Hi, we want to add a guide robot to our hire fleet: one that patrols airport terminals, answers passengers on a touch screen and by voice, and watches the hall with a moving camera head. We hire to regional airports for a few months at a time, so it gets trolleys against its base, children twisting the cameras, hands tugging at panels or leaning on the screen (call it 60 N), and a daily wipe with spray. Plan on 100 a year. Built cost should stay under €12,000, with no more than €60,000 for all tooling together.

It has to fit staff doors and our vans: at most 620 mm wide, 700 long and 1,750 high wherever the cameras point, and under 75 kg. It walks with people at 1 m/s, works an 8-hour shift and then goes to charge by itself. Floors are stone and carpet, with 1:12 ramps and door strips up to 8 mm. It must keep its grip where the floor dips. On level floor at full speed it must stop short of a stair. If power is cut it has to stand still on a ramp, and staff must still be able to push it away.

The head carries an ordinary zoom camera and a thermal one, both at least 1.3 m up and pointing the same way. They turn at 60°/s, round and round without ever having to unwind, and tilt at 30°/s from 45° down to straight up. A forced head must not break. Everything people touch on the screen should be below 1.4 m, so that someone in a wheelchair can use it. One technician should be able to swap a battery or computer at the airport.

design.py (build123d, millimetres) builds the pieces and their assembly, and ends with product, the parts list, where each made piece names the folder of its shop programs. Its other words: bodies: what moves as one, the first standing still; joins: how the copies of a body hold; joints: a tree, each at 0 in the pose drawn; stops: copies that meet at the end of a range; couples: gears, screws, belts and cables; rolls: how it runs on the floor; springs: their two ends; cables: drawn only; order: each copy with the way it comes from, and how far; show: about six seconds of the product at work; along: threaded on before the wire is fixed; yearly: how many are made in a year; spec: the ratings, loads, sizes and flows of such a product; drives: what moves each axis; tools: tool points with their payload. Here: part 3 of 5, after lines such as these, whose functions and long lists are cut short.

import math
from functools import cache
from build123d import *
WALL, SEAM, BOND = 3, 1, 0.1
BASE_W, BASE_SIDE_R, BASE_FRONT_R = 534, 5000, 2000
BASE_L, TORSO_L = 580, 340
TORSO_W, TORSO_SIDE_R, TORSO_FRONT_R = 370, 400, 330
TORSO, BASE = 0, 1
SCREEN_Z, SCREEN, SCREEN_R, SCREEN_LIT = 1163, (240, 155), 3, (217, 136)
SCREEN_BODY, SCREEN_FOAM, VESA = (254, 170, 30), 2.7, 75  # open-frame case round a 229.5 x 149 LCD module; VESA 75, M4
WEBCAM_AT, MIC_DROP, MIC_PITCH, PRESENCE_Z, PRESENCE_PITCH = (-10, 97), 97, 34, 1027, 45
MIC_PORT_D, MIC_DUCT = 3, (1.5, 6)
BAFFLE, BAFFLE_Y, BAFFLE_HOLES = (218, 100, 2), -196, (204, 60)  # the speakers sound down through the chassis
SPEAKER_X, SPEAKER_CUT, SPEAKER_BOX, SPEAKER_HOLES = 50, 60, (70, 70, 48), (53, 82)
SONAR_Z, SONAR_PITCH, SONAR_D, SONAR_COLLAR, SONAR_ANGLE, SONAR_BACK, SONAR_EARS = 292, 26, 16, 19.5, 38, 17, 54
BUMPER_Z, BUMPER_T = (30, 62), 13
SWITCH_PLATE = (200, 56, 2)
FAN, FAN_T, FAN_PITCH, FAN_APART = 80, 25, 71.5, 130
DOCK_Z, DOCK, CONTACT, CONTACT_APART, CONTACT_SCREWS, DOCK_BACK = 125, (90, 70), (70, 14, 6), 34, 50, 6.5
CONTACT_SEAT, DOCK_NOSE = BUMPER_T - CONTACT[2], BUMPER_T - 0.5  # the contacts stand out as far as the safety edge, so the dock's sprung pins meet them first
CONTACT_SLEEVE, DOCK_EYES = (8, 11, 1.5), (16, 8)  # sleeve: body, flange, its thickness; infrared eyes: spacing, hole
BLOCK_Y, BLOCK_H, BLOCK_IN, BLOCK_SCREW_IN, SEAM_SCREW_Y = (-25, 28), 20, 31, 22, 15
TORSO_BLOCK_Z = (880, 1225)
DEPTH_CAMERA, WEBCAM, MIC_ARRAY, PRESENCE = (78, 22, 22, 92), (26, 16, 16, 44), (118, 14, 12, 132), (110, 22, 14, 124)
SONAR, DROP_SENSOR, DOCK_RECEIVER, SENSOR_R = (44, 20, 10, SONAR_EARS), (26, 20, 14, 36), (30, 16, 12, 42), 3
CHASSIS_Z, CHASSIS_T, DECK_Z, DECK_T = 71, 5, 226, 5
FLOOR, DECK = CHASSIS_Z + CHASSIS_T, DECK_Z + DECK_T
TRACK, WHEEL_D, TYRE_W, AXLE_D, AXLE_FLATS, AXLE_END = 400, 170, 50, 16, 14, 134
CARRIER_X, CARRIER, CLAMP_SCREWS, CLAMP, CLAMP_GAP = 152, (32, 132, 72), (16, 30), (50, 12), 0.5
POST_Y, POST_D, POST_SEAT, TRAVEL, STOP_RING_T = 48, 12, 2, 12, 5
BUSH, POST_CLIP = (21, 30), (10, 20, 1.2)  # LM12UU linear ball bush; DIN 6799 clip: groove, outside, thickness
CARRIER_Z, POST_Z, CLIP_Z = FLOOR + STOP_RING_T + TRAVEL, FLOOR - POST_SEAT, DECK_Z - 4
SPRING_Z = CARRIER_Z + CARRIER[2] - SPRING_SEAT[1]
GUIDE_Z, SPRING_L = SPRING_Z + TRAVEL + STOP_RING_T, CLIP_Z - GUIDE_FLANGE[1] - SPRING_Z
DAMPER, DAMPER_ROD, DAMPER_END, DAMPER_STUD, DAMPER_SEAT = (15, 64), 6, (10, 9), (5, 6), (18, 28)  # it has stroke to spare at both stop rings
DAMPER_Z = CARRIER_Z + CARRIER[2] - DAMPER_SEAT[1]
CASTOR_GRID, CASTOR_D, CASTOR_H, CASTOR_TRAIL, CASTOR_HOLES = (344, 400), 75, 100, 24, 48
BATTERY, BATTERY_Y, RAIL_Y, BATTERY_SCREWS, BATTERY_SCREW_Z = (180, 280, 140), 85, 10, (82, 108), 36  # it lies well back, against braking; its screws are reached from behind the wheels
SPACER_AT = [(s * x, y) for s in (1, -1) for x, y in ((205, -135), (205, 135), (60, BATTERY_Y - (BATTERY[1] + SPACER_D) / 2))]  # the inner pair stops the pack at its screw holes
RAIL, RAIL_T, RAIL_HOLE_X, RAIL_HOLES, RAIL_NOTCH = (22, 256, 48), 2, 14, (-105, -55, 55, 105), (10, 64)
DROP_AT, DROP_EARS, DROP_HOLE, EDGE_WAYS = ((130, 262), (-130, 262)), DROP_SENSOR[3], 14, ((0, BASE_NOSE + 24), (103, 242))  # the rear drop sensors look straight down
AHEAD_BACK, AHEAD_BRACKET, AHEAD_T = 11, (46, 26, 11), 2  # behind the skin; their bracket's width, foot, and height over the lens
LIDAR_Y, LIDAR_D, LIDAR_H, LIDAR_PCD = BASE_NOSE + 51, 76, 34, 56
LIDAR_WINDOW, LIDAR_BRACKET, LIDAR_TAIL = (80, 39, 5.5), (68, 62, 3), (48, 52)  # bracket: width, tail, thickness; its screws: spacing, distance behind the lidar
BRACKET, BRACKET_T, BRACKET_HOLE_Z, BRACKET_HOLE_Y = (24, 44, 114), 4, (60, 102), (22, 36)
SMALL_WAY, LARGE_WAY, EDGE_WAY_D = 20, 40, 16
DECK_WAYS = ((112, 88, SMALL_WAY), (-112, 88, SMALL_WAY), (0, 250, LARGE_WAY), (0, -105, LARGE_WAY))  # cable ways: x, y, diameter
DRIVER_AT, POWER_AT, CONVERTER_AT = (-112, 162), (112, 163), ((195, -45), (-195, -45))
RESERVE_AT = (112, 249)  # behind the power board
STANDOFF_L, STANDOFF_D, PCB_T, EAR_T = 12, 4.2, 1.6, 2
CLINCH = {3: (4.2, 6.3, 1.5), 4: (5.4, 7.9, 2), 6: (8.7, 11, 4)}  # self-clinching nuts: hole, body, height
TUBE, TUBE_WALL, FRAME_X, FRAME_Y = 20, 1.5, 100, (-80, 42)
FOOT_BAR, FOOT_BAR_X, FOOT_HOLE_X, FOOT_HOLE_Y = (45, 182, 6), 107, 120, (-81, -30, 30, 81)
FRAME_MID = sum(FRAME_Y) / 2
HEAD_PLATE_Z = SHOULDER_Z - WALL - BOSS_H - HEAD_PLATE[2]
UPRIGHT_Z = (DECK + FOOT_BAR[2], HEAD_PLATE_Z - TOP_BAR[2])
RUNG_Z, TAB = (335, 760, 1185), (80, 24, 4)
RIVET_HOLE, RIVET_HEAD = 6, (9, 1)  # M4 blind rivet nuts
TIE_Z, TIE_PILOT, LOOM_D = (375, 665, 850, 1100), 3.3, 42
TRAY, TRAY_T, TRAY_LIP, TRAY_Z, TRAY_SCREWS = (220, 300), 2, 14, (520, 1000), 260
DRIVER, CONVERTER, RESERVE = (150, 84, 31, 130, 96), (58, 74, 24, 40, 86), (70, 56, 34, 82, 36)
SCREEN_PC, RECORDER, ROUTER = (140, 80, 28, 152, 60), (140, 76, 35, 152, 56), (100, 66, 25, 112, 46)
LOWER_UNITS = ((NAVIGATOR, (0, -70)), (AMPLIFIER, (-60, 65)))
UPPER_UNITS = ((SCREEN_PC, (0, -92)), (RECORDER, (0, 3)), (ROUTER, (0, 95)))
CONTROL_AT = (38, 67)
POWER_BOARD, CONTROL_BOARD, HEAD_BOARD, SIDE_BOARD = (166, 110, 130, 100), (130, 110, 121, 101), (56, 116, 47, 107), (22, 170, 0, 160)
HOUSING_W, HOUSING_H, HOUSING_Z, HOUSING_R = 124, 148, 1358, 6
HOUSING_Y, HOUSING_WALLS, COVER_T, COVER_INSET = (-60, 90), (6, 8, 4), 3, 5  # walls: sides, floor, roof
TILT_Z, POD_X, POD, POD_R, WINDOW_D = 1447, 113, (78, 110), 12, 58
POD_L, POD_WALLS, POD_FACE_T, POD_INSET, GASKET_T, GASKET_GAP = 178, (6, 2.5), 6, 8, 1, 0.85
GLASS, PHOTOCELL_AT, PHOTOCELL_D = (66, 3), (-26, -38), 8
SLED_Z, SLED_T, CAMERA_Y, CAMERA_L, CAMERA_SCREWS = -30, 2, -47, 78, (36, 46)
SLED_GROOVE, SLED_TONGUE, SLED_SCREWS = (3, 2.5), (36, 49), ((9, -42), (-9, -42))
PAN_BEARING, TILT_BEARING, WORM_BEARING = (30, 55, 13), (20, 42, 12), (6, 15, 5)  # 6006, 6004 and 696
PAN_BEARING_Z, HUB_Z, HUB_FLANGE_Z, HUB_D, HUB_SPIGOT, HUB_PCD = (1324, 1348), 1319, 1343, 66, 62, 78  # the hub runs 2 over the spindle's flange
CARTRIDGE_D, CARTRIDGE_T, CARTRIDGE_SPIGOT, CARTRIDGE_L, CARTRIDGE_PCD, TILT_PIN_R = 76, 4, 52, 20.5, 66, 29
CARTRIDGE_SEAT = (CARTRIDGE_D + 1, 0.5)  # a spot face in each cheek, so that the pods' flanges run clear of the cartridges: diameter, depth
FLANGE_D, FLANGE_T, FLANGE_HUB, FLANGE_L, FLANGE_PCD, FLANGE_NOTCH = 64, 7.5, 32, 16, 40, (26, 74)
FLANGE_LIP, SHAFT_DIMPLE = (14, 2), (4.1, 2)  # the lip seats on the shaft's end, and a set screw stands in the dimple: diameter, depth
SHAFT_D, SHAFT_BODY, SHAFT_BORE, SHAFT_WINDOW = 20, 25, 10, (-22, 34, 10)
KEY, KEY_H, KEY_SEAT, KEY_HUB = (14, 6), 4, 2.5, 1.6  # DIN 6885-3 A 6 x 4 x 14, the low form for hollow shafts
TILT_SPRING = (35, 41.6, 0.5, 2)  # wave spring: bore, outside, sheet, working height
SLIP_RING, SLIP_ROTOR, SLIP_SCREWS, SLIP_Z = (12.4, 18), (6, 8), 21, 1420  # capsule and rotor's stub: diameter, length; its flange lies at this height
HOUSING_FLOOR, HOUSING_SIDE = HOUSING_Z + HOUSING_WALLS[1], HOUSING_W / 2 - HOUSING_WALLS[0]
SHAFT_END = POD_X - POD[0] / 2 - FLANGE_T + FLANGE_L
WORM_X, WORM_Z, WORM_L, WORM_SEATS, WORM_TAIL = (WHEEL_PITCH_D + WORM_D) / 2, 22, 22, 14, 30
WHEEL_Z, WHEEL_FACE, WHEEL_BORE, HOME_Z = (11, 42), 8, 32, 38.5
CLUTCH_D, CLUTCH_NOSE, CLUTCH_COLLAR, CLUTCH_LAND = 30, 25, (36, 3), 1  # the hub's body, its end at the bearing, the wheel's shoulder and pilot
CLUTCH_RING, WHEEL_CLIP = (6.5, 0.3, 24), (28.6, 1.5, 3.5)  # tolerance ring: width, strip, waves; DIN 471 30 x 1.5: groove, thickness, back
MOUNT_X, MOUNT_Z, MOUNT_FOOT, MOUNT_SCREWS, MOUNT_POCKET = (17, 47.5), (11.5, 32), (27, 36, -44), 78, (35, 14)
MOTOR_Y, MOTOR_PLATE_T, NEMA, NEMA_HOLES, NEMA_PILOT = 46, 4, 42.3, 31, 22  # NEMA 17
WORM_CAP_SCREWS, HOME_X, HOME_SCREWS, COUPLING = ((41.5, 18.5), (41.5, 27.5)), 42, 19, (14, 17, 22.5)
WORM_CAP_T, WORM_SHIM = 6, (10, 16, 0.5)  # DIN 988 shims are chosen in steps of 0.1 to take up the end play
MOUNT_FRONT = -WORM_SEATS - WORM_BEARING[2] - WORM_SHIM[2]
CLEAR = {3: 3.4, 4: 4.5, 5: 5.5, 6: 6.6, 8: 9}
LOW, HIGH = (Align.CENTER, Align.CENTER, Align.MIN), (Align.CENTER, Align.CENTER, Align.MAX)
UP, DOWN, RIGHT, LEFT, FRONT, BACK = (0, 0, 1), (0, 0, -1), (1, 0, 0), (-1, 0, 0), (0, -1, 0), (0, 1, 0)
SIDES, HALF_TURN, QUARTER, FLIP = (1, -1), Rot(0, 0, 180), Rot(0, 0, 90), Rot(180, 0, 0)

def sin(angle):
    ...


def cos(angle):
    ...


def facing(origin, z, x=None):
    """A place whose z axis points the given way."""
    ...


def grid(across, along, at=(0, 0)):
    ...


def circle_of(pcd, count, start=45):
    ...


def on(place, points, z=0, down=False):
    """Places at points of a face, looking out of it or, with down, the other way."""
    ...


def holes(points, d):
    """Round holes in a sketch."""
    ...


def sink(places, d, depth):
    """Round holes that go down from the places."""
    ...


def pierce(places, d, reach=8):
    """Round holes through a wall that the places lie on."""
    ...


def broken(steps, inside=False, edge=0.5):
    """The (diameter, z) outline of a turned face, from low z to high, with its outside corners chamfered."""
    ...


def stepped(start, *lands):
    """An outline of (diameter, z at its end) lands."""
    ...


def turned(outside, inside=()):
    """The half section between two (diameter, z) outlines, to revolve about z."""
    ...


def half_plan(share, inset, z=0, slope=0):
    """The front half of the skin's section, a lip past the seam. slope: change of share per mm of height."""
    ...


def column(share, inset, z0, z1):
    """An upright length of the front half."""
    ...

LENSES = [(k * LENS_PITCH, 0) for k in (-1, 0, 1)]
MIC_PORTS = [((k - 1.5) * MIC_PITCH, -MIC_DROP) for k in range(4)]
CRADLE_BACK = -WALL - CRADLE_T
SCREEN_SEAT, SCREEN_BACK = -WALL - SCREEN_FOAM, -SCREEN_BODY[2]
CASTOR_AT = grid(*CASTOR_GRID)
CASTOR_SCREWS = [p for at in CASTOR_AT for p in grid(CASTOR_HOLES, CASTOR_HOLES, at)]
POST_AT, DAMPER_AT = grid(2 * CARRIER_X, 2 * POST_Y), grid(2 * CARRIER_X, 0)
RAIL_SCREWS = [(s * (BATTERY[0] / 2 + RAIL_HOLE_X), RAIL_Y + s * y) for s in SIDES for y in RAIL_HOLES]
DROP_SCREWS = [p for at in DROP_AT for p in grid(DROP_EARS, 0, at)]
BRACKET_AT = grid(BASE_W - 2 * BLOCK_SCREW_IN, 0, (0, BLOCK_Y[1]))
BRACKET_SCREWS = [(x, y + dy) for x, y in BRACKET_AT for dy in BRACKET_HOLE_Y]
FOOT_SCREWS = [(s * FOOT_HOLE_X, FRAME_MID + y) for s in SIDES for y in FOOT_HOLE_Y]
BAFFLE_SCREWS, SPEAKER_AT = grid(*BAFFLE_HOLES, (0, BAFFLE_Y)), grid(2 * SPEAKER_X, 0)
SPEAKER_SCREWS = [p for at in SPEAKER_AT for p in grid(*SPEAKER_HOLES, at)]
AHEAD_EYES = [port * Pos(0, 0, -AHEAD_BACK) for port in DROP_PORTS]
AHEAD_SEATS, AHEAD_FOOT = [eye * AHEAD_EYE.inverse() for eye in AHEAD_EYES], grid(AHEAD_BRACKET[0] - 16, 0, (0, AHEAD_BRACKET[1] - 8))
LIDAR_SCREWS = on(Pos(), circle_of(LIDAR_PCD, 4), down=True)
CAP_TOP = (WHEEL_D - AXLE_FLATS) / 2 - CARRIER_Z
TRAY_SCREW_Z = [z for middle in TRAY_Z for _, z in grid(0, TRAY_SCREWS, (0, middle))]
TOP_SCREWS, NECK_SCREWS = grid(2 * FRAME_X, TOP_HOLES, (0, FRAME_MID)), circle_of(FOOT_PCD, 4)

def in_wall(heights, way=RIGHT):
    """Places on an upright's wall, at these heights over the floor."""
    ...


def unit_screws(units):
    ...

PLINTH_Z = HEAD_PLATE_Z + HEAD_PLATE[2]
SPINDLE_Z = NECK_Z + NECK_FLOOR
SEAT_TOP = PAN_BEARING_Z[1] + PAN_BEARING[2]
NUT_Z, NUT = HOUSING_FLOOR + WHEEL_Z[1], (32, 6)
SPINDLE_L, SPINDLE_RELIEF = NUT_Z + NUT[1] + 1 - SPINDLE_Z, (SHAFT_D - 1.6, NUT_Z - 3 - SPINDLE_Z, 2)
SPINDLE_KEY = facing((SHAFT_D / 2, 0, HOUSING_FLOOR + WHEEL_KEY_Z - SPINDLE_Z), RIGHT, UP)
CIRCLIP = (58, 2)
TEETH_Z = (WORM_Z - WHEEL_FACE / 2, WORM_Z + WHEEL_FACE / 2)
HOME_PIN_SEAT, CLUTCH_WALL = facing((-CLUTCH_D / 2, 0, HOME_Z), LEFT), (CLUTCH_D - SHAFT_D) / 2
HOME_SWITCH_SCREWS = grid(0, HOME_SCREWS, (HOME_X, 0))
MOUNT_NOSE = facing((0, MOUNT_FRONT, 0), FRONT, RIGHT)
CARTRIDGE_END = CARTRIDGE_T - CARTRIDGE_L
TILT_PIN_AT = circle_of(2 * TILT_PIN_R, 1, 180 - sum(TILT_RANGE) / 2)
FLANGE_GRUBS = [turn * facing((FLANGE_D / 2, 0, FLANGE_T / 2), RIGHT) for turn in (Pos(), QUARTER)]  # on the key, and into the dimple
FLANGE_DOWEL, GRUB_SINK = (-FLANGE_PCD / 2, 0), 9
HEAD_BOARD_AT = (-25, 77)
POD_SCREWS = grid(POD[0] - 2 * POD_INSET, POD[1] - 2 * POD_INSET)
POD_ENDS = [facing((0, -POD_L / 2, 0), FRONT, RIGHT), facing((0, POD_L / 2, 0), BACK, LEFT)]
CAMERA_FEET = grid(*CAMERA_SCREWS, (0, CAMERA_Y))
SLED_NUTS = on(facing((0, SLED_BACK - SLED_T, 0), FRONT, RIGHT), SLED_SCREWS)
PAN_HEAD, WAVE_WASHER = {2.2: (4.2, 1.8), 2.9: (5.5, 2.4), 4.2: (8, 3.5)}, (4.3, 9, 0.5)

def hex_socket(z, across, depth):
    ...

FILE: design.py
@cache
def make_countersunk_screw(d, length):
    with BuildPart() as part:
        revolve(turned([(d, -length), (d, -0.62 * d), (2.24 * d, 0)]), Axis.Z)
        hex_socket(0, 0.65 * d, 0.4 * d)
    return part.part


@cache
def make_tapping_screw(d, length):
    head, high = PAN_HEAD[d]
    with BuildPart() as part:
        revolve(turned([(0.2 * d, -length), *stepped(0.8 * d - length, (d, 0), (head, 0.55 * high)), (0.65 * head, high)]), Axis.Z)
    return part.part


@cache
def make_set_screw(d, length):
    with BuildPart() as part:
        Cylinder(d / 2, length, align=HIGH)
        hex_socket(0, d / 2, d / 2)
    return part.part


@cache
def make_ring(bore, outside, z0, z1):
    """Dowel pins, washers, inserts, standoffs, bearing rings and windows."""
    with BuildPart() as part:
        revolve(turned(stepped(z0, (outside, z1)), stepped(z0, (bore, z1))), Axis.Z)
    return part.part


@cache
def make_bearing_ring(size, outer):
    bore, outside, width = size
    parting = bore + 0.32 * (outside - bore)
    return make_ring(parting + 0.5, outside, 0, width) if outer else make_ring(bore, parting, 0, width)


@cache
def make_nut():
    with BuildPart() as part:
        with BuildSketch():
            RegularPolygon(3.5, 6, major_radius=False)
            Circle(2, mode=Mode.SUBTRACT)
        extrude(amount=3.2)
        revolve(turned(stepped(3.2, (6.6, 5)), stepped(3.2, (4, 5))), Axis.Z)
    return part.part


@cache
def make_clinch_nut(d):
    hole, body, high = CLINCH[d]
    with BuildPart() as part:
        revolve(turned(stepped(-0.9, (hole, 0), (body, high)), stepped(-0.9, (d, high))), Axis.Z)
    return part.part


RIVET_L, RIVET_THREAD = 10, 4.5


@cache
def make_rivet_nut():
    with BuildPart() as part:
        revolve(turned(stepped(-RIVET_L, (RIVET_HOLE - 0.1, 0), RIVET_HEAD), stepped(-RIVET_L, (4, RIVET_THREAD - RIVET_L), (4.7, RIVET_HEAD[1]))), Axis.Z)
    return part.part


@cache
def make_wave_spring():
    bore, outside, t, high = TILT_SPRING
    wave = lambda d: Edge.make_spline([(d / 2 * cos(a), d / 2 * sin(a), (high - t) * (1 + cos(3 * a)) / 2) for a in range(0, 360, 10)], periodic=True)
    with BuildPart() as part:
        extrude(Face.make_surface_from_curves(wave(bore), wave(outside)), t, dir=UP)
    return part.part


TIE_STRAP, TIE_HEAD, TIE_EYE = (4.8, 1.3), (8, 10.6, 5.6), (5.3, 1.9)
TIE_SEAT = facing((-(LOOM_D + TIE_STRAP[1] + TIE_HEAD[0]) / 2, 0, -LOOM_D / 2 - TIE_HEAD[2] - TIE_EYE[0]), RIGHT, UP)


@cache
def make_cable_tie():  # the loom runs along y
    (width, t), r = TIE_STRAP, LOOM_D / 2
    with BuildPart() as part:
        with Locations((-r - t / 2, 0, -r - TIE_HEAD[2] / 2)):
            Box(*TIE_HEAD)
            fillet(part.edges().filter_by(Axis.Z), TIE_HEAD[0] / 5)
            fillet(part.faces().sort_by(Axis.Z)[0].edges(), t / 3)
            Box(2 * t, width + 0.6, TIE_HEAD[2], mode=Mode.SUBTRACT)
            Box(t, width, TIE_HEAD[2])  # the tail, cut flush
        with BuildSketch(Plane.XZ):
            for radius, mode in ((r + t, Mode.ADD), (r, Mode.SUBTRACT)):
                Circle(radius, mode=mode)
                Rectangle(radius, radius, align=Align.MAX, mode=mode)
        extrude(amount=width / 2, both=True)
        with BuildSketch(Plane(TIE_SEAT)):
            Circle(TIE_EYE[0])
            Rectangle(TIE_EYE[0] + 1, 1.4 * TIE_EYE[0], align=(Align.MIN, Align.CENTER))
            Circle(TIE_EYE[0] / 2, mode=Mode.SUBTRACT)
        extrude(amount=TIE_EYE[1])
    return part.part


@cache
def make_lock_nut():
    with BuildPart() as part:
        with BuildSketch():
            Circle(NUT[0] / 2)
            Circle(SHAFT_D / 2, mode=Mode.SUBTRACT)
            with PolarLocations(NUT[0] / 2, 4):
                Rectangle(4, 4, mode=Mode.SUBTRACT)
        extrude(amount=NUT[1])
    return part.part


@cache
def make_circlip():
    with BuildPart() as part:
        with BuildSketch():
            Circle(CIRCLIP[0] / 2)
            with Locations((0, 1)):
                Circle(CIRCLIP[0] / 2 - 4, mode=Mode.SUBTRACT)
            Rectangle(14, CIRCLIP[0], align=(Align.CENTER, Align.MIN), mode=Mode.SUBTRACT)
        extrude(amount=CIRCLIP[1])
    return part.part


@cache
def make_wheel_circlip():
    root, t, back = WHEEL_CLIP
    with BuildPart() as part:
        with BuildSketch():
            with Locations((0, 0.2 * back)):
                Circle(root / 2 + 0.8 * back)
            RectangleRounded(12, root / 2 + 4, 1, align=(Align.CENTER, Align.MAX))
            Rectangle(4, root, align=(Align.CENTER, Align.MAX), mode=Mode.SUBTRACT)
            holes([(0, 0)], root)
            holes(grid(8, 0, (0, -root / 2 - 2)), 2)
        extrude(amount=t)
    return part.part


@cache
def make_e_clip():
    root, outside, t = POST_CLIP
    with BuildPart() as part:
        with BuildSketch():
            Circle(outside / 2)
            holes([(0, 0)], root)
            Rectangle(outside, 0.85 * root, align=(Align.MIN, Align.CENTER), mode=Mode.SUBTRACT)
        extrude(amount=t)
    return part.part


@cache
def make_tolerance_ring():
    width, t, waves = CLUTCH_RING
    with BuildPart() as part:
        with BuildSketch():
            Circle(CLUTCH_D / 2 + t)
            with PolarLocations(CLUTCH_D / 2 - t, waves, 180 / waves):
                Circle((WHEEL_BORE - CLUTCH_D) / 2 + 2 * t)
            Circle(WHEEL_BORE / 2 + 0.02, mode=Mode.INTERSECT)
            holes([(0, 0)], CLUTCH_D - 0.04)
            Rectangle(WHEEL_BORE, 0.6, align=(Align.MIN, Align.CENTER), mode=Mode.SUBTRACT)
        extrude(amount=width)
    return part.part


@cache
def make_key():
    with BuildPart() as part:
        with BuildSketch():
            SlotOverall(*KEY)
        extrude(amount=KEY_H)
    return part.part


@cache
def make_shaft_seal(size):  # its air side lies on z = 0
    bore, outside, w = size
    with BuildPart() as part:
        lip = [(bore + 0.44 * w, 0), (bore + 0.4 * w, 0.28 * w), (bore, 0.72 * w), (bore + 0.46 * w, 0.95 * w), (bore + 0.7 * w, 0.8 * w), (bore + 0.6 * w, 0.28 * w)]
        revolve(turned(stepped(0, (outside, w)), [*lip, (outside - 4, 0.28 * w), (outside - 4, w)]), Axis.Z)
    return part.part


@cache
def make_ball_bush():
    with BuildPart() as part:
        revolve(turned(broken(stepped(0, (BUSH[0] - 0.02, BUSH[1])), edge=0.4), stepped(0, (17.4, 0.6), (POST_D + 0.04, BUSH[1] - 0.6), (17.4, BUSH[1]))), Axis.Z)
    return part.part


DAMPER_TOP = Pos(0, 0, DECK_Z - DAMPER_Z)


@cache
def make_damper():  # it stands on z = 0
    with BuildPart() as part:
        revolve(turned(broken(stepped(-DAMPER_STUD[1], (DAMPER_STUD[0], 0), DAMPER))), Axis.Z)
        sink([Pos(0, 0, DAMPER[1])], DAMPER_ROD + 0.1, DAMPER[1] - 9)
    return part.part


@cache
def make_damper_rod():
    top = DAMPER_TOP.position.Z
    with BuildPart() as part:
        revolve(turned(stepped(DAMPER[1] / 2, (DAMPER_ROD, top - DAMPER_END[1]), (DAMPER_END[0], top))), Axis.Z)
        sink([DAMPER_TOP], 4, 8)
    return part.part


AXLE_L, AXLE_SHOULDER, STATOR, RIM_D = TRACK / 2 - AXLE_END, TRACK / 2 - CARRIER_X - CARRIER[0] / 2, (116, 26), 136
AXLE_BORE, BRAKE = 10, (84, 22)  # the brake lies within the ring of the stator's coils


@cache
def make_hub_motor_stator():  # z is the axle's axis, from the middle of the tread outward
    with BuildPart() as part:
        revolve(turned(stepped(-AXLE_L, (AXLE_D, -STATOR[1] / 2), (STATOR[0], STATOR[1] / 2), (AXLE_D, TYRE_W / 2 - 5))), Axis.Z)
        with Locations(*on(Pos(), grid(0, AXLE_FLATS + 4), -AXLE_SHOULDER)):
            Box(AXLE_D, 4, AXLE_L, align=HIGH, mode=Mode.SUBTRACT)
        sink(on(Pos(), [(0, 0)], -AXLE_L, True), AXLE_BORE, 20)
        add(make_hub_motor_brake(), mode=Mode.SUBTRACT)
    return part.part


@cache
def make_hub_motor_brake():  # springs close it, and 24 V opens it
    return make_ring(AXLE_D, BRAKE[0], STATOR[1] / 2 - BRAKE[1], STATOR[1] / 2)


@cache
def make_hub_motor_rotor():
    half, room = TYRE_W / 2, STATOR[1] / 2 + 0.5
    with BuildPart() as part:
        revolve(turned(stepped(-half, (44, 3 - half), (RIM_D, half - 3), (44, half))), Axis.Z)
        revolve(turned(stepped(-half, (AXLE_D + 0.1, -room), (STATOR[0] + 1, room), (AXLE_D + 0.1, half - 4.5))), Axis.Z, mode=Mode.SUBTRACT)
        sink(on(Pos(), circle_of(RIM_D - 10, 6), half - 3), 6, 2)
    return part.part


@cache
def make_tyre():
    with BuildPart() as part:
        Cylinder(WHEEL_D / 2, TYRE_W)
        fillet(part.edges().filter_by(GeomType.CIRCLE), 10)
        Cylinder(RIM_D / 2, TYRE_W, mode=Mode.SUBTRACT)
    return part.part


CASTOR_PLATE, CASTOR_RACE, CASTOR_HUB, CASTOR_TREAD = (60, 2), (42, 10), 28, 25
CASTOR_AXLE = facing((0, CASTOR_TRAIL, CASTOR_D / 2 - CASTOR_H), RIGHT, BACK)


@cache
def make_castor_plate():
    crown = -CASTOR_PLATE[1] - CASTOR_RACE[1] - 2
    with BuildPart() as part:
        with BuildSketch():
            RectangleRounded(CASTOR_PLATE[0], CASTOR_PLATE[0], 5)
            holes(grid(CASTOR_HOLES, CASTOR_HOLES), 6.2)
        extrude(amount=-CASTOR_PLATE[1])
        revolve(turned(stepped(crown - 2, (12, crown - 0.2), (8, 0.2 - CASTOR_PLATE[1] - CASTOR_RACE[1] / 2), (CASTOR_RACE[0] - 4, -CASTOR_PLATE[1]))), Axis.Z)
    return part.part


@cache
def make_castor_fork():
    top, axle = -CASTOR_PLATE[1] - CASTOR_RACE[1], CASTOR_AXLE.position
    with BuildPart() as part:
        with BuildSketch(Plane.YZ):
            with BuildLine():
                Polyline((-CASTOR_RACE[0] / 2, top), (CASTOR_RACE[0] / 2, top), (axle.Y + 8, axle.Z), (axle.Y, axle.Z - 8), (axle.Y - 8, axle.Z - 4), (-CASTOR_RACE[0] / 2, top - 8), close=True)
            make_face()
        extrude(amount=CASTOR_HUB / 2 + 2, both=True)
        with Locations((0, 0, top - 2)):
            Box(CASTOR_HUB, 2 * CASTOR_D, CASTOR_H, align=HIGH, mode=Mode.SUBTRACT)
        with Locations((0, 0, top)):
            Cylinder(CASTOR_RACE[0] / 2, CASTOR_RACE[1] / 2, align=LOW)
        pierce([Pos(0, 0, top)], 8.2)
        with Locations(CASTOR_AXLE):
            Cylinder(3, CASTOR_HUB + 8)
    return part.part


@cache
def make_castor_wheel():
    with BuildPart() as part:
        Cylinder(CASTOR_D / 2, CASTOR_TREAD)
        fillet(part.edges().filter_by(GeomType.CIRCLE), 3)
        Cylinder(7, CASTOR_HUB - 0.4)
        Cylinder(3.1, CASTOR_HUB, mode=Mode.SUBTRACT)
    return part.part


BATTERY_THREADS = [facing((s * BATTERY[0] / 2, RAIL_Y + y - BATTERY_Y, BATTERY_SCREW_Z), (s, 0, 0)) for s in SIDES for y in BATTERY_SCREWS]
BATTERY_PLUG = (0, BATTERY[1] / 2 + 4, 100)


@cache
def make_battery():
    with BuildPart() as part:
        Box(*BATTERY, align=LOW)
        fillet(part.edges(), 4)
        sink(BATTERY_THREADS, 6, 12)
        with Locations(BATTERY_PLUG):
            Box(36, 4, 18, align=(Align.CENTER, Align.MAX, Align.CENTER))  # keyed socket
        with Locations((0, BATTERY[1] / 2, 55)):
            Box(110, 24, 12, align=(Align.CENTER, Align.MIN, Align.CENTER))  # handle
            Box(90, 17, 12, align=(Align.CENTER, Align.MIN, Align.CENTER), mode=Mode.SUBTRACT)
    return part.part


@cache
def make_safety_edge():
    with BuildPart() as part:
        extrude(half_plan(BASE, -BUMPER_T, BUMPER_Z[0]), BUMPER_Z[1] - BUMPER_Z[0], dir=UP)
        fillet([e for e in part.edges() if e.geom_type != GeomType.LINE], BUMPER_T - 3)
        add(column(BASE, -BOND, 0, CHASSIS_Z), mode=Mode.SUBTRACT)
        with Locations((0, -SEAM, 0)):
            Box(2 * BASE_W, BASE_L, CHASSIS_Z, align=(Align.CENTER, Align.MIN, Align.MIN), mode=Mode.SUBTRACT)
    return part.part


@cache
def make_boxed_unit(unit):
    """A case with cooling ribs, sockets in its four sides and a foot plate for four M4 screws."""
    width, height, depth, across, up = unit
    with BuildPart() as part:
        with BuildSketch():
            RectangleRounded(max(width, across + 10), max(height, up + 10), 3)
            holes(grid(across, up), CLEAR[4])
        extrude(amount=EAR_T)
        with BuildSketch():
            RectangleRounded(width, height, 4)
        extrude(amount=depth)
        with Locations((0, 0, depth)):
            with GridLocations(10, 0, width // 10 - 1, 1):
                Box(4, height - 16, 3, align=HIGH, mode=Mode.SUBTRACT)
        with Locations(*on(Pos(), grid(0, height), depth / 2)):
            Box(width - 20, 3, 10, mode=Mode.SUBTRACT)
        with Locations(*on(Pos(), grid(width, 0), depth / 2)):
            Box(3, height - 30, 10, mode=Mode.SUBTRACT)
    return part.part


AERIAL, AERIALS_APART = (9, 95), 76

@cache
def make_router():
    with BuildPart() as part:
        add(make_boxed_unit(ROUTER))
        with Locations(*[facing((x, ROUTER[1] / 2 - 2, ROUTER[2] - 5), BACK) for x, _ in grid(AERIALS_APART, 0)]):
            Cone(AERIAL[0] / 2, AERIAL[0] / 3, AERIAL[1], align=LOW)
    return part.part


@cache
def make_grommet(hole, sheet):  # its sheet lies on z = 0
    with BuildPart() as part:
        barb = [(hole - 1, -2), (hole + 1.4, 0)]
        revolve(turned(barb + stepped(0, (hole, sheet), (hole + 5, sheet + 1.5)), broken(stepped(-2, (hole - 4, sheet + 1.5)), True)), Axis.Z)
    return part.part


LIDAR_FOOT = 16  # its head scans above this


@cache
def make_lidar():
    with BuildPart() as part:
        revolve(turned(broken(stepped(0, (LIDAR_D, LIDAR_FOOT), (LIDAR_D - 3, LIDAR_H)), edge=1)), Axis.Z)
        sink(LIDAR_SCREWS, 3, 6)
    return part.part


def sensor(size, front, seat, lenses, face):
    """A case whose front, ears and lens faces lie at these heights; it looks along z."""
    width, height, depth, ears = size
    with BuildPart() as part:
        with BuildSketch(Plane.XY.offset(front)):
            RectangleRounded(width, height, SENSOR_R)
        extrude(amount=-depth)
        with BuildSketch(Plane.XY.offset(seat)):
            SlotOverall(ears + 9, 9)
            holes(grid(ears, 0), CLEAR[3])
        extrude(amount=-EAR_T)
        with BuildSketch(Plane.XY.offset(front)):
            for x, d in lenses:
                with Locations((x, 0)):
                    Circle(d / 2)
        extrude(amount=face - front)
    return part.part


def skin_sensor(size, lenses):
    return sensor(size, -WALL - 0.5, CRADLE_BACK, [(x, d - 0.8) for x, d in lenses], -0.3)


@cache
def make_depth_camera():
    return skin_sensor(DEPTH_CAMERA, [(x, 14) for x, _ in LENSES])


@cache
def make_webcam():
    return skin_sensor(WEBCAM, [(0, 8)])


@cache
def make_microphone_array():  # each microphone hears through a duct that stands in a port of the shell
    with BuildPart() as part:
        add(skin_sensor(MIC_ARRAY, [(x, MIC_PORT_D) for x, _ in MIC_PORTS]))
        sink([Pos(x, 0) for x, _ in MIC_PORTS], *MIC_DUCT)
    return part.part


@cache
def make_presence_sensor():
    return skin_sensor(PRESENCE, [(-PRESENCE_PITCH, 15), (0, 8), (PRESENCE_PITCH, 15)])


@cache
def make_ultrasonic_sensor():
    return sensor(SONAR, -SONAR_BACK, -SONAR_BACK, [(x, SONAR_D) for x, _ in grid(SONAR_PITCH, 0)], -1.5)


@cache
def make_drop_sensor():
    return sensor(DROP_SENSOR, 0, 0, [(0, DROP_HOLE - 2)], CHASSIS_T)


@cache
def make_dock_receiver():
    return sensor(DOCK_RECEIVER, -DOCK_BACK, -DOCK_BACK, [(x, DOCK_EYES[1] - 0.8) for x, _ in grid(DOCK_EYES[0], 0)], DOCK_NOSE - 1)


PANEL_T, VESA_THREADS = 1.5, on(Pos(), grid(VESA, VESA), SCREEN_BACK, True)


@cache
def make_touch_screen():  # the face of its glass lies on z = 0
    with BuildPart() as part:
        with BuildSketch():
            RectangleRounded(*SCREEN, SCREEN_R)
        extrude(amount=SCREEN_SEAT)
        with BuildSketch(Plane.XY.offset(SCREEN_BACK)):
            RectangleRounded(*SCREEN_BODY[:2], SCREEN_R)
        extrude(amount=SCREEN_SEAT - SCREEN_BACK)
        sink(VESA_THREADS, 4, 8)
        Box(SCREEN_LIT[0] + 2.4, SCREEN_LIT[1] + 2.4, PANEL_T, align=HIGH, mode=Mode.SUBTRACT)
    return part.part


@cache
def make_screen_panel():
    with BuildPart() as part:
        Box(*SCREEN_LIT, PANEL_T, align=HIGH)
    return part.part


@cache
def make_speaker():  # its sealing face lies on z = 0
    with BuildPart() as part:
        with BuildSketch():
            RectangleRounded(SPEAKER_BOX[0], SPEAKER_HOLES[1] + 12, 6)
            holes(grid(*SPEAKER_HOLES), CLEAR[3])
        extrude(amount=-EAR_T)
        with BuildSketch():
            RectangleRounded(*SPEAKER_BOX[:2], 6)
        extrude(amount=-SPEAKER_BOX[2])
        Cone(10, SPEAKER_CUT / 2 - 4, 12, align=HIGH, mode=Mode.SUBTRACT)
    return part.part


FAN_FLANGE, FAN_HUB = 4, 35


@cache
def make_fan():
    with BuildPart() as part:
        with BuildSketch(Plane.XY, Plane.XY.offset(FAN_T - FAN_FLANGE)):
            RectangleRounded(FAN, FAN, 3.5)
            holes(grid(FAN_PITCH, FAN_PITCH), 4.3)
        extrude(amount=FAN_FLANGE)
        Cylinder(FAN / 2 - 0.2, FAN_T, align=LOW)
        Cylinder(FAN / 2 - 1.8, FAN_T, align=LOW, mode=Mode.SUBTRACT)
        Cylinder(FAN_HUB / 2, FAN_T - 0.5, align=LOW)
        for turn in (0, 90):
            Box(FAN - 2, 4, 3, rotation=(0, 0, turn), align=LOW)
        with Locations((0, 0, FAN_T / 2 + 1.5)):
            with PolarLocations(FAN_HUB / 2 + 8, 7):
                Box(20, 22, 1, rotation=(40, 0, 0))
    return part.part


PANEL_BACK = -WALL - BOND - SWITCH_PLATE[2]
PANEL_THREAD, COLLAR, PANEL_NUT, CONTACTS_DEEP = (22, 13), (29.5, 11), (29, 6), 47


def panel_body(*lands):
    with BuildPart() as part:
        revolve(turned(broken(stepped(-PANEL_THREAD[1], (PANEL_THREAD[0], 0), COLLAR, *lands))), Axis.Z)
    return part.part


@cache
def make_stop_button():
    return panel_body((18, 20))


@cache
def make_stop_button_head():
    with BuildPart() as part:
        with Locations((0, 0, 20)):
            Cylinder(20, 19, align=LOW)
        fillet(part.edges().group_by(Axis.Z)[-1], 9)
    return part.part


@cache
def make_main_switch():
    with BuildPart() as part:
        add(panel_body((24, 16)))
        with BuildSketch(Plane.XY.offset(16)):
            SlotOverall(30, 8, rotation=90)
        extrude(amount=12)
    return part.part


@cache
def make_release_button():
    return panel_body((22, 13))


@cache
def make_panel_nut():
    return make_ring(PANEL_THREAD[0], PANEL_NUT[0], PANEL_BACK - PANEL_NUT[1], PANEL_BACK)


@cache
def make_switch_contacts():
    with BuildPart() as part:
        with Locations((0, 0, -PANEL_THREAD[1])):
            Box(COLLAR[0], COLLAR[0], 6, align=HIGH)
            with Locations(*on(Pos(), grid(10, 0), -6)):
                Box(9.7, 38, CONTACTS_DEEP - PANEL_THREAD[1] - 6, align=HIGH)
    return part.part


STEPPER_L, STEPPER_SHAFT, STEPPER_ROTOR, STEPPER_THREADS = 40, (5, 15), (26, -30, -9), on(Pos(), grid(NEMA_HOLES, NEMA_HOLES))


@cache
def make_stepper():
    with BuildPart() as part:
        Box(NEMA, NEMA, STEPPER_L, align=HIGH)
        chamfer(part.edges().filter_by(Axis.Z), 4)
        Cylinder(NEMA_PILOT / 2, 2, align=LOW)
        revolve(turned(stepped(4 - STEPPER_L, (STEPPER_SHAFT[0] + 0.1, STEPPER_ROTOR[1] - 0.5), (STEPPER_ROTOR[0] + 0.4, STEPPER_ROTOR[2] + 0.5), (STEPPER_SHAFT[0] + 0.1, 2))), Axis.Z, mode=Mode.SUBTRACT)
        sink(STEPPER_THREADS, 3, 4.5)
    return part.part


@cache
def make_stepper_shaft():
    d, length = STEPPER_SHAFT
    with BuildPart() as part:
        revolve(turned(stepped(4.2 - STEPPER_L, (d, STEPPER_ROTOR[1]), (STEPPER_ROTOR[0], STEPPER_ROTOR[2]), (d, length))), Axis.Z)
        with Locations((0, d / 2, length)):
            Box(d, 1, length - 4, align=HIGH, mode=Mode.SUBTRACT)
    return part.part


COUPLING_THREADS = [facing((0, -COUPLING[0] / 2, z), FRONT) for z in (4, COUPLING[1] - 4)]


@cache
def make_coupling():
    with BuildPart() as part:
        revolve(turned(stepped(0, COUPLING[:2]), stepped(0, (WORM_BEARING[0], 8), (STEPPER_SHAFT[0], COUPLING[1]))), Axis.Z)
        sink(COUPLING_THREADS, 3, COUPLING[0] / 2)
    return part.part


@cache
def make_slip_ring_capsule():  # its flange lies on z = 0
    with BuildPart() as part:
        with BuildSketch():
            SlotOverall(SLIP_SCREWS + 8, SLIP_RING[0] + 2, rotation=90)
            holes(grid(0, SLIP_SCREWS), CLEAR[3])
        extrude(amount=EAR_T)
        Cylinder(SLIP_RING[0] / 2, SLIP_RING[1], align=HIGH)
        sink([Pos()], SLIP_ROTOR[0] + 0.1, SLIP_RING[1])
        sink([Pos()], SLIP_ROTOR[0] + 2.2, SLIP_RING[1] - 2)
    return part.part


@cache
def make_slip_ring_rotor():
    d, stub = SLIP_ROTOR
    with BuildPart() as part:
        revolve(turned(broken(stepped(-SLIP_RING[1] - stub, (d, 2.1 - SLIP_RING[1]), (d + 2, -0.1)), edge=0.3)), Axis.Z)
    return part.part


HOME_FORK = (24, 47, 6.5)


@cache
def make_home_switch():  # it stands on z = 0, and the home pin passes through its slot
    x0, x1, slot = *HOME_FORK[:2], HOME_Z - MOUNT_Z[1]
    with BuildPart() as part:
        with BuildSketch():
            with Locations((HOME_X, 0)):
                SlotOverall(HOME_SCREWS + 7, 7, rotation=90)
            holes(HOME_SWITCH_SCREWS, 3.2)
        extrude(amount=EAR_T)
        with Locations((x0, 0, 0)):
            Box(x1 - x0, HOME_FORK[2], 2 * slot, align=(Align.MIN, Align.CENTER, Align.MIN))
        with Locations((x0, 0, slot)):
            Box(17, HOME_FORK[2], 5, mode=Mode.SUBTRACT)
    return part.part


CAMERA_THREADS = on(Pos(), CAMERA_FEET, SLED_Z, True)


def camera(width, top, lens):
    front, back = CAMERA_Y - CAMERA_L / 2, CAMERA_Y + CAMERA_L / 2
    with BuildPart() as part:
        with Locations((0, back, SLED_Z)):
            Box(width, CAMERA_L - 10, top - SLED_Z, align=(Align.CENTER, Align.MAX, Align.MIN))
        fillet(part.edges().filter_by(Axis.Y).group_by(Axis.Z)[-1], 6)
        with Locations(facing((0, front, 0), FRONT)):
            Cylinder(lens / 2, 10, align=HIGH)
            Cylinder(lens / 2 - 3, 2, align=HIGH, mode=Mode.SUBTRACT)
        sink(CAMERA_THREADS, 3, 5)
    return part.part


@cache
def make_zoom_camera():
    return camera(50, 28, 48)


@cache
def make_thermal_camera():
    return camera(46, 23, 42)


@cache
def make_photocell():
    with BuildPart() as part:
        revolve(turned(stepped(-5, (PHOTOCELL_D + 1, 0), (PHOTOCELL_D - 0.1, POD_FACE_T))), Axis.Z)
    return part.part


# ---------------------------------------------------------------- Places, bodies, joins and the order of assembly

PLACES, AT, BODIES, JOINS, JOINTS, STOPS, SPRINGS = {}, {}, {"base": []}, [], [], [], []
BOTH = [Pos(), HALF_TURN]


def point(v):
    return [round(c, 4) + 0 for c in v]


def way_of(place, local=UP):
    return (place * Pos(local)).position - place.position


def fit(piece, places, body="base", into=None, by=None):
    """Adds copies of a piece to a body, each joined to one of into, and gives their names."""
    known = PLACES.setdefault(piece, [])
    copies = [f"{piece}-{len(known) + k + 1}" for k in range(len(places))]
    known += places
    AT.update(zip(copies, places))
    BODIES.setdefault(body, []).extend(copies)
    if by:
        JOINS.extend([copy, into[k % len(into)], by] for k, copy in enumerate(copies))
    return copies


def put(copies, way=None, travel=30):
    """Steps that bring copies in from one side, or each down its own z axis (up it, if the travel is negative)."""
    ways = {}
    for copy in copies:
        ways.setdefault(tuple(point(way or way_of(AT[copy]) * math.copysign(1, travel))), []).append(copy)
    return [{"put": alike, "from": list(w), "travel": abs(travel)} for w, alike in ways.items()]


def screws(piece, places, body="base"):
    return put(fit(piece, places, body), travel=float(piece.split("x")[-1]) + 3)


def first(copies):
    return [{"put": copies}]


def group(name, steps, way=None, travel=None, path=None):
    """What is built aside, and then brought in."""
    move = {"path": [point(leg) for leg in path]} if path else {"from": point(way), "travel": travel}
    return [{"group": name, "steps": steps}, {"put": [f"@{name}"], **move}]


def joint(name, kind, parent, at, axis, **more):
    JOINTS.append({"name": name, "type": kind, "on": parent, "moves": more.pop("moves", name), "at": point(at), "axis": point(axis), **more})


def bearing(size, places, inner_body, outer_body, shaft=None):
    """Both rings. The outer one slides into an H7 seat; on a shaft that is named, the inner one is set with retaining compound."""
    return fit(f"Bearing {size} inner ring", places, inner_body, shaft, shaft and "glue") + fit(f"Bearing {size} outer ring", places, outer_body)


def clinch(d, places, sheet, body="base"):  # clinch nuts and standoffs are squeezed in until the sheet flows into their groove: press
    return put(fit(f"Clinch nut M{d}", places, body, sheet, "press"), travel=10)


def castor(k, x, y):
    at, fork, wheel = Pos(x, y, CASTOR_H), f"castor {k} swivel", f"castor {k} wheel"
    joint(fork, "hinge", "base", at.position, UP)
    joint(wheel, "hinge", fork, (at * CASTOR_AXLE).position, RIGHT)
    return put(fit("Castor plate", [at]) + fit("Castor fork", [at], fork) + fit("Castor wheel", [at * CASTOR_AXLE], wheel), DOWN, 10)


def suspension(side, turn):
    carrier, wheel = f"{side} suspension", f"{side} wheel"
    seat, hub = turn * Pos(CARRIER_X, 0, CARRIER_Z), turn * facing((TRACK / 2, 0, WHEEL_D / 2), RIGHT, BACK)
    on_posts = lambda z, down=False: on(seat, grid(0, 2 * POST_Y), z - CARRIER_Z, down)
    block = fit("Wheel carrier", [seat], carrier)
    high, low = [fit("Linear ball bush", on_posts(z), carrier, block, "glue") for z in (SPRING_Z - BUSH[1], CARRIER_Z)]  # retaining compound
    motor = fit("Hub motor stator", [hub], carrier) + fit("Hub motor brake", [hub], carrier) + fit("Hub motor rotor", [hub], wheel) + fit("Tyre", [hub], wheel)
    posts = fit("Guide post", on_posts(POST_Z))
    upper, lower = [fit("Stop ring", on_posts(z), "base", posts, "press") for z in (GUIDE_Z - STOP_RING_T, FLOOR)]
    springs = fit("Suspension spring", on_posts(SPRING_Z))
    joint(carrier, "slide", "base", seat.position, UP, range=[-TRAVEL, TRAVEL])  # the wheel drops where the floor dips
    joint(wheel, "hinge", carrier, hub.position, RIGHT)
    STOPS.extend({"joint": carrier, "at": at, "between": pair} for at, pair in ((TRAVEL, [high[0], upper[0]]), (-TRAVEL, [low[0], lower[0]])))
    SPRINGS.extend({"copy": s, "from": [carrier, point(AT[s].position)], "to": ["base", point(AT[s].position + (0, 0, SPRING_L))]} for s in springs)
    steps = first(block) + put(high, UP, 40) + put(low, DOWN, 50) + put(motor, DOWN, 30) + put(fit("Axle cap", [seat * Pos(0, 0, CAP_TOP - CLAMP[1])], carrier), DOWN)
    steps += screws("Cap screw M6x25", on(seat, grid(*CLAMP_SCREWS), CAP_TOP - CLAMP[1], True), carrier) + put(posts, UP, 100) + put(upper, UP, 55) + put(lower, DOWN, 10)
    well = [turn * Pos(CARRIER_X, 0, DAMPER_Z)]
    steps += put(fit("Damper", well, carrier) + fit("Damper rod", well), UP, 35)
    steps = group(f"{side} wheel unit", steps, UP, 80) + screws("Cap screw M6x16", on_posts(CHASSIS_Z, True))
    steps += put(springs, UP, 70) + put(fit("Spring guide", on_posts(CLIP_Z)), UP, 50)
    return steps + put(fit("E-clip", on_posts(CLIP_Z)), way_of(turn, LEFT), 20)


def boxed(piece, unit, places):
    """Boxed electronics and their four screws."""
    return put(fit(piece, places), travel=10) + screws("Patch lock screw M4x6", [p for at in places for p in on(at, grid(*unit[3:]), EAR_T)])


def board_on(piece, size, far_face, body="base"):
    """A board on the four standoffs that rise from the far face of a sheet."""
    return put(fit(piece, [far_face * Pos(0, 0, STANDOFF_L)], body), travel=10) + screws("Patch lock screw M3x6", on(far_face, grid(*size[2:]), STANDOFF_L + PCB_T), body)


def standoffs(size, far_face, sheet, body="base"):
    return put(fit("Clinch standoff", on(far_face, grid(*size[2:])), body, sheet, "press"), travel=-15)


def brackets(z):
    return put(fit("Cover bracket", on(Pos(), BRACKET_AT, z)), UP) + screws("Cap screw M4x10", on(Pos(), BRACKET_SCREWS, z + BRACKET_T))


POWER_FACE = Pos(*POWER_AT, DECK_Z)


def weld(copies, *others):
    JOINS.extend([copy, other, "weld"] for copy in copies for other in others)


def chassis():  # MIG: fillets outside the bridges' legs, stitches along the band away from the tapped holes
    plate = fit("Chassis plate", [Pos(0, 0, CHASSIS_Z)])
    bridges, bands = fit("Castor bridge", on(Pos(), CASTOR_AT, CASTOR_H)), fit("Bumper band", BOTH)
    weld(bridges + bands, *plate)
    return first(plate) + put(bridges, UP) + put(bands[:1], FRONT, BASE_L / 2) + put(bands[1:], BACK, BASE_L / 2)


def speakers():
    at = Pos(0, BAFFLE_Y, FLOOR)
    baffle = fit("Speaker baffle", [at])
    steps = first(baffle) + clinch(3, on(at, SPEAKER_SCREWS, down=True), baffle) + put(fit("Speaker", on(at, SPEAKER_AT, BAFFLE[2], True)), UP)
    steps += screws("Patch lock screw M3x6", on(at, SPEAKER_SCREWS, BAFFLE[2] + EAR_T))
    return group("speakers", steps, UP, 30) + screws("Patch lock screw M4x6", on(Pos(), BAFFLE_SCREWS, FLOOR + BAFFLE[2]))


def deck_sensors():
    """The lidar and the front drop sensors, each on its bracket."""
    seat, t = Pos(0, LIDAR_Y, DECK), LIDAR_BRACKET[2]
    unit = first(fit("Lidar bracket", [seat])) + put(fit("Lidar", [seat * Pos(0, 0, t)]), UP) + screws("Countersunk screw M3x8", [seat * at for at in LIDAR_SCREWS])
    steps = group("lidar", unit, UP, 30) + screws("Cap screw M4x8", on(seat, grid(LIDAR_TAIL[0], 0, (0, LIDAR_TAIL[1])), t))
    for k, (seat, eye) in enumerate(zip(AHEAD_SEATS, AHEAD_EYES), 1):
        unit = first(fit("Drop sensor bracket", [seat])) + put(fit("Drop sensor", [eye]), travel=-15) + screws("Patch lock screw M3x6", on(eye, grid(DROP_EARS, 0), -EAR_T, True))
        steps += group(f"front drop sensor {k}", unit, UP, 30) + screws("Patch lock screw M4x6", on(seat, AHEAD_FOOT, AHEAD_T))
    return steps


def base():
    steps = chassis() + put(fit("Chassis grommet", on(Pos(), EDGE_WAYS, CHASSIS_Z)), travel=10)
    for k, (x, y) in enumerate(CASTOR_AT):
        steps += castor(k + 1, x, y)
    steps += screws("Button screw M6x10", on(Pos(), CASTOR_SCREWS, CASTOR_H - CASTOR_PLATE[1], True))
    steps += put(fit("Battery rail", [Pos(0, RAIL_Y, FLOOR) * turn * Pos(BATTERY[0] / 2, 0) for turn in BOTH]), UP)
    steps += screws("Patch lock screw M4x6", on(Pos(), RAIL_SCREWS, FLOOR + RAIL_T))
    steps += put(fit("Drop sensor", on(Pos(), DROP_AT, FLOOR, True)), UP) + screws("Patch lock screw M3x6", on(Pos(), DROP_SCREWS, FLOOR + EAR_T))
    steps += brackets(FLOOR) + put(fit("Deck spacer", on(Pos(), SPACER_AT, FLOOR)), UP) + screws("Cap screw M8x20", on(Pos(), SPACER_AT, CHASSIS_Z, True))
    steps += speakers() + suspension("right", BOTH[0]) + suspension("left", BOTH[1])
    deck = fit("Deck", [Pos(0, 0, DECK_Z)])
    aside = first(deck) + clinch(6, on(Pos(), FOOT_SCREWS, DECK_Z, True), deck) + standoffs(POWER_BOARD, POWER_FACE, deck)
    for piece, size in (("Small grommet", SMALL_WAY), ("Large grommet", LARGE_WAY)):
        aside += put(fit(piece, on(Pos(), [(x, y) for x, y, d in DECK_WAYS if d == size], DECK_Z)), travel=10)
    steps += group("deck", aside, UP, 30) + screws("Cap screw M8x20", on(Pos(), SPACER_AT, DECK)) + screws("Cap screw M6x16", on(Pos(), POST_AT, DECK))
    steps += screws("Cap screw M4x10", on(Pos(), DAMPER_AT, DECK)) + deck_sensors()
    steps += brackets(DECK) + boxed("Motor driver", DRIVER, [Pos(*DRIVER_AT, DECK)]) + board_on("Power board", POWER_BOARD, POWER_FACE)
    steps += boxed("Converter 12 V", CONVERTER, [Pos(*CONVERTER_AT[0], DECK)]) + boxed("Converter 5 V", CONVERTER, [Pos(*CONVERTER_AT[1], DECK)])
    steps += boxed("Reserve battery", RESERVE, [Pos(*RESERVE_AT, DECK)])
    pack = Pos(0, BATTERY_Y, FLOOR)
    return steps + put(fit("Battery", [pack]), BACK, 400) + screws("Cap screw M6x12", [pack * at * Pos(0, 0, RAIL_T) for at in BATTERY_THREADS])


def side_frame(s, front, rear):
    """Two uprights between their bars, with the rungs and the tabs for the shell."""
    x, turn = s * FRAME_X, BOTH[s < 0]
    foot = fit("Foot bar", [Pos(s * FOOT_BAR_X, FRAME_MID, DECK) * turn])
    rungs = fit("Side rung", [facing((x, FRAME_Y[0] + TUBE / 2, z), BACK, RIGHT) for z in RUNG_Z])
    top = fit("Top bar", [Pos(x, FRAME_MID, UPRIGHT_Z[1])])
    tabs = fit("Shell tab", [facing((s * (TORSO_W / 2 - BLOCK_SCREW_IN), BLOCK_Y[1], z), BACK, (s, 0, 0)) for z in TORSO_BLOCK_Z])
    weld(foot + rungs + top, front, rear)
    weld(tabs, rear)
    return first(foot) + put([front, rear], UP) + put(rungs, (s, 0, 0)) + put(top, UP) + put(tabs, FRONT, 10)


TRAYS = [facing((0, FRAME_Y[1] + TUBE / 2 + RIVET_HEAD[1], z), BACK, LEFT) for z in TRAY_Z]
CONTROL_FACE = TRAYS[0] * Pos(*CONTROL_AT)
LOWER_PLACES, UPPER_PLACES = [on(tray, [at for _, at in units], TRAY_T) for tray, units in zip(TRAYS, (LOWER_UNITS, UPPER_UNITS))]


def frame():
    fronts = fit("Front upright", [Pos(s * FRAME_X, FRAME_Y[0], UPRIGHT_Z[0]) * turn for s, turn in zip(SIDES, BOTH)])
    rears = fit("Rear upright", [Pos(s * FRAME_X, FRAME_Y[1], UPRIGHT_Z[0]) * QUARTER for s in SIDES])
    aside = side_frame(1, fronts[0], rears[0])
    for y, uprights in zip(FRAME_Y, (fronts, rears)):
        rungs = fit("Cross rung", [facing((TUBE / 2 - FRAME_X, y, z), RIGHT, BACK) for z in RUNG_Z[:2]])
        weld(rungs, *uprights)
        aside += put(rungs, LEFT)
    aside += group("left side frame", side_frame(-1, fronts[1], rears[1]), LEFT, 30)
    aside += put(fit("Rivet nut", [AT[upright] * at for at in in_wall(TRAY_SCREW_Z) for upright in rears], "base", rears, "crimp"), travel=15)
    steps = group("frame", aside, UP, 150) + screws("Cap screw M6x16", on(Pos(), FOOT_SCREWS, DECK + FOOT_BAR[2]))
    steps += put(fit("Head plate", [Pos(0, 0, HEAD_PLATE_Z)]), UP) + screws("Cap screw M6x12", on(Pos(), TOP_SCREWS, PLINTH_Z))
    return steps + put(fit("Large grommet", [Pos(0, 0, HEAD_PLATE_Z)]), travel=10)


def trays():
    lower, upper = fit("Lower tray", TRAYS[:1]), fit("Upper tray", TRAYS[1:])
    aside = first(lower) + clinch(4, on(TRAYS[0], unit_screws(LOWER_UNITS), down=True), lower)
    aside += standoffs(CONTROL_BOARD, CONTROL_FACE, lower) + board_on("Control board", CONTROL_BOARD, CONTROL_FACE)
    for piece, (unit, _), at in zip(("Navigation computer", "Amplifier"), LOWER_UNITS, LOWER_PLACES):
        aside += boxed(piece, unit, [at])
    steps = group("lower tray", aside, BACK, 230)
    aside = first(upper) + clinch(4, on(TRAYS[1], unit_screws(UPPER_UNITS), down=True), upper)
    for piece, (unit, _), at in zip(("Screen computer", "Video recorder", "Router"), UPPER_UNITS, UPPER_PLACES):
        aside += boxed(piece, unit, [at])
    steps += group("upper tray", aside, BACK, 100)
    steps += screws("Button screw M4x16", [at for tray in TRAYS for at in on(tray, grid(2 * FRAME_X, TRAY_SCREWS), TRAY_T)])
    eyes = [facing((s * (FRAME_X + TUBE / 2), FRAME_Y[1], z), (s, 0, 0), BACK) for s in SIDES for z in TIE_Z]
    return steps + put(fit("Cable tie", [at * TIE_SEAT.inverse() for at in eyes]), BACK, 10) + screws("Tapping screw 4.2x9.5", [at * Pos(0, 0, TIE_EYE[1]) for at in eyes])


PAN_UNIT, TILT_UNIT, HOUSING = Pos(0, 0, HOUSING_FLOOR), facing((HOUSING_SIDE, 0, TILT_Z), LEFT, UP), Pos(0, 0, HOUSING_Z)
WORM_AXIS, STEPPER = facing((WORM_X, 0, WORM_Z), BACK, RIGHT), facing((WORM_X, MOTOR_Y, WORM_Z), FRONT, RIGHT)
HEAD_BOARD_FACE = facing((HEAD_BOARD_AT[0], HOUSING_Y[1] + GASKET_GAP + COVER_T, HOUSING_Z + HEAD_BOARD_AT[1]), FRONT, RIGHT)
WORM_BEARINGS = [Pos(0, 0, z) for z in (-WORM_SEATS - WORM_BEARING[2], WORM_SEATS)]


def worm_unit(axis, unit, path):
    """Mount, worm, stepper and home switch, which come into the housing together through its back."""
    body, line = f"{axis} worm", unit * WORM_AXIS
    joint(body, "hinge", "head", line.position, BACK)
    mount, worm = fit("Worm mount", [unit], "head"), fit("Worm", [line], body)
    front, rear = [bearing(696, [line * at], body, "head", worm) for at in WORM_BEARINGS]
    steps = first(mount) + group(f"{axis} worm shaft", first(worm) + put(front, FRONT, 10) + put(rear, BACK, 20), FRONT, 55)
    steps += put(fit("Worm shim", [line * Pos(0, 0, MOUNT_FRONT)], "head"), FRONT, 10) + put(fit("Worm cap", [unit * MOUNT_NOSE], "head"), FRONT, 10)
    steps += screws("Cap screw M3x12", on(unit * MOUNT_NOSE, WORM_CAP_SCREWS, WORM_CAP_T), "head")
    coupling = line * Pos(0, 0, COUPLING[2])
    steps += put(fit("Coupling", [coupling], body), BACK) + put(fit("Stepper", [unit * STEPPER], "head") + fit("Stepper shaft", [unit * STEPPER], body), BACK)
    steps += screws("Cap screw M3x8", on(unit * STEPPER, grid(NEMA_HOLES, NEMA_HOLES), MOTOR_PLATE_T), "head")
    steps += screws("Set screw M3x4", [coupling * at * Pos(0, 0, -deep) for at, deep in zip(COUPLING_THREADS, (0, 1))], body)
    steps += put(fit("Home switch", [unit * Pos(0, 0, MOUNT_Z[1])], "head"), travel=15) + screws("Patch lock screw M3x6", on(unit, HOME_SWITCH_SCREWS, MOUNT_Z[1] + EAR_T), "head")
    return group(f"{axis} worm unit", steps, path=path)


def key(seat, body):
    return put(fit("Key", [seat * Pos(0, 0, -KEY_SEAT)], body), travel=8)


def clutch(axis, unit, body, way, travel):
    """The worm wheel is pressed onto its hub over the tolerance ring, which slips at 5 N m."""
    at = unit * QUARTER
    hub = fit("Clutch hub", [at], body)
    ring = fit("Tolerance ring", [at * Pos(0, 0, TEETH_Z[0] + CLUTCH_LAND)], body, hub, "press")
    steps = first(hub) + put(ring) + put(fit("Worm wheel", [at * Pos(0, 0, WORM_Z)], body, ring, "press")) + put(fit("Wheel circlip", [at * Pos(0, 0, TEETH_Z[1])], body))
    return group(f"{axis} clutch", steps, way, travel)


def home_pin(hub, body):
    return put(fit("Dowel pin 3x20", [AT[hub] * HOME_PIN_SEAT * Pos(0, 0, 0.2 - CLUTCH_WALL)], body, [hub], "press"), travel=10)


def cartridge(side, cheek, fixed):
    """The fixed side has the stop pin; on the other a wave spring presses the bearing, and with it the shaft, to the fixed side."""
    at = HOUSING * cheek * Pos(0, 0, -CARTRIDGE_SEAT[1])
    case, seat = fit("Bearing cartridge", [at], "head"), at * Pos(0, 0, CARTRIDGE_END - (0 if fixed else TILT_SPRING[3]))
    if fixed:
        steps = first(case) + put(fit("Stop pin 3x10", on(at, TILT_PIN_AT), "head", case, "press"), travel=10)
    else:
        steps = first(case) + put(fit("Wave spring", [seat * Pos(0, 0, TILT_BEARING[2])], "head"), travel=-15)
    steps += put(bearing(6004, [seat], "pods", "head"), travel=-15)
    steps += put(fit("Tilt seal", [at * Pos(0, 0, CARTRIDGE_T - 0.3) * FLIP], "head", case, "press"), travel=-10)
    return group(f"{side} cartridge", steps, way_of(at), 45) + screws("Countersunk screw M3x10", on(at, circle_of(CARTRIDGE_PCD, 4), CARTRIDGE_T), "head")

def pod(s, side, face_piece, camera_piece, window_piece):
    """The empty pod goes on the shaft; the camera comes in from the front, and is plugged in through the open back."""
    centre, out = Pos(s * POD_X, 0, TILT_Z), (s, 0, 0)
    at, hub = centre * BOTH[s < 0], facing((s * (SHAFT_END - FLANGE_L), 0, TILT_Z), out, BACK)
    flange = fit("Pod flange", [hub], "pods")
    steps = first(flange) + put(fit("Dowel pin 3x12", on(hub, [FLANGE_DOWEL]), "pods", flange, "press"), travel=10)
    steps += put(fit("Pod body", [at], "pods"), out) + screws("Countersunk screw M4x12", on(hub, circle_of(FLANGE_PCD, 4), down=True), "pods")
    tips = (SHAFT_D / 2 - KEY_SEAT + KEY_H, SHAFT_D / 2 - SHAFT_DIMPLE[1])
    steps = group(f"{side} pod", steps, out, 25) + put(fit("Set screw M4x10", [hub * p * Pos(0, 0, tip + 10 - FLANGE_D / 2) for p, tip in zip(FLANGE_GRUBS, tips)], "pods"))
    front, back = [centre * end * Pos(0, 0, GASKET_GAP) for end in POD_ENDS]
    sled = fit("Camera sled", [centre], "pods")
    drawer = first(sled) + clinch(3, [centre * p for p in SLED_NUTS], sled, "pods")
    drawer += put(fit(camera_piece, [centre], "pods"), UP) + screws("Patch lock screw M3x6", [centre * p * Pos(0, 0, SLED_T) for p in CAMERA_THREADS], "pods")
    face = fit(face_piece, [front], "pods")
    glazed = first(face) + put(fit(window_piece, [front * Pos(0, 0, 0.6)], "pods", face, "glue"), BACK, 10)
    if s > 0:
        glazed += put(fit("Photocell", on(front, [PHOTOCELL_AT]), "pods", face, "glue"), BACK, 10)
    steps += group(f"{side} camera", drawer, FRONT, POD_L + 5) + put(fit("Pod gasket", [centre * end for end in POD_ENDS], "pods"), travel=10)
    steps += group(f"{side} pod face", glazed, FRONT, 15) + put(fit("Pod back", [back], "pods"), BACK, 15)
    return steps + screws("Countersunk screw M3x12", on(front, POD_SCREWS, POD_FACE_T) + on(back, [*POD_SCREWS, *SLED_SCREWS], POD_FACE_T), "pods")


def pan_axis():
    hub, spindle_at = fit("Pan hub", [Pos(0, 0, HUB_Z)], "head"), Pos(0, 0, SPINDLE_Z) * QUARTER
    lower, upper = [bearing(6006, [Pos(0, 0, z)], "base", "head") for z in PAN_BEARING_Z]
    between = [Pos(0, 0, PAN_BEARING_Z[0] + PAN_BEARING[2])]
    steps = first(hub) + put(upper, DOWN, 50) + put(fit("Outer spacer", between, "head"), DOWN, 35) + put(fit("Inner spacer", between), DOWN, 35) + put(lower, DOWN, 25)
    steps += put(fit("Circlip", [Pos(0, 0, PAN_BEARING_Z[0] - CIRCLIP[1])], "head"), DOWN, 10)
    steps += put(fit("Pan spindle", [spindle_at]), DOWN, SPINDLE_L) + put(fit("Wheel sleeve", [Pos(0, 0, SEAT_TOP)]), UP, 60) + key(spindle_at * SPINDLE_KEY, "base")
    return steps + clutch("pan", PAN_UNIT, "base", UP, 45) + put(fit("Lock nut", [Pos(0, 0, NUT_Z)]), UP, 10)
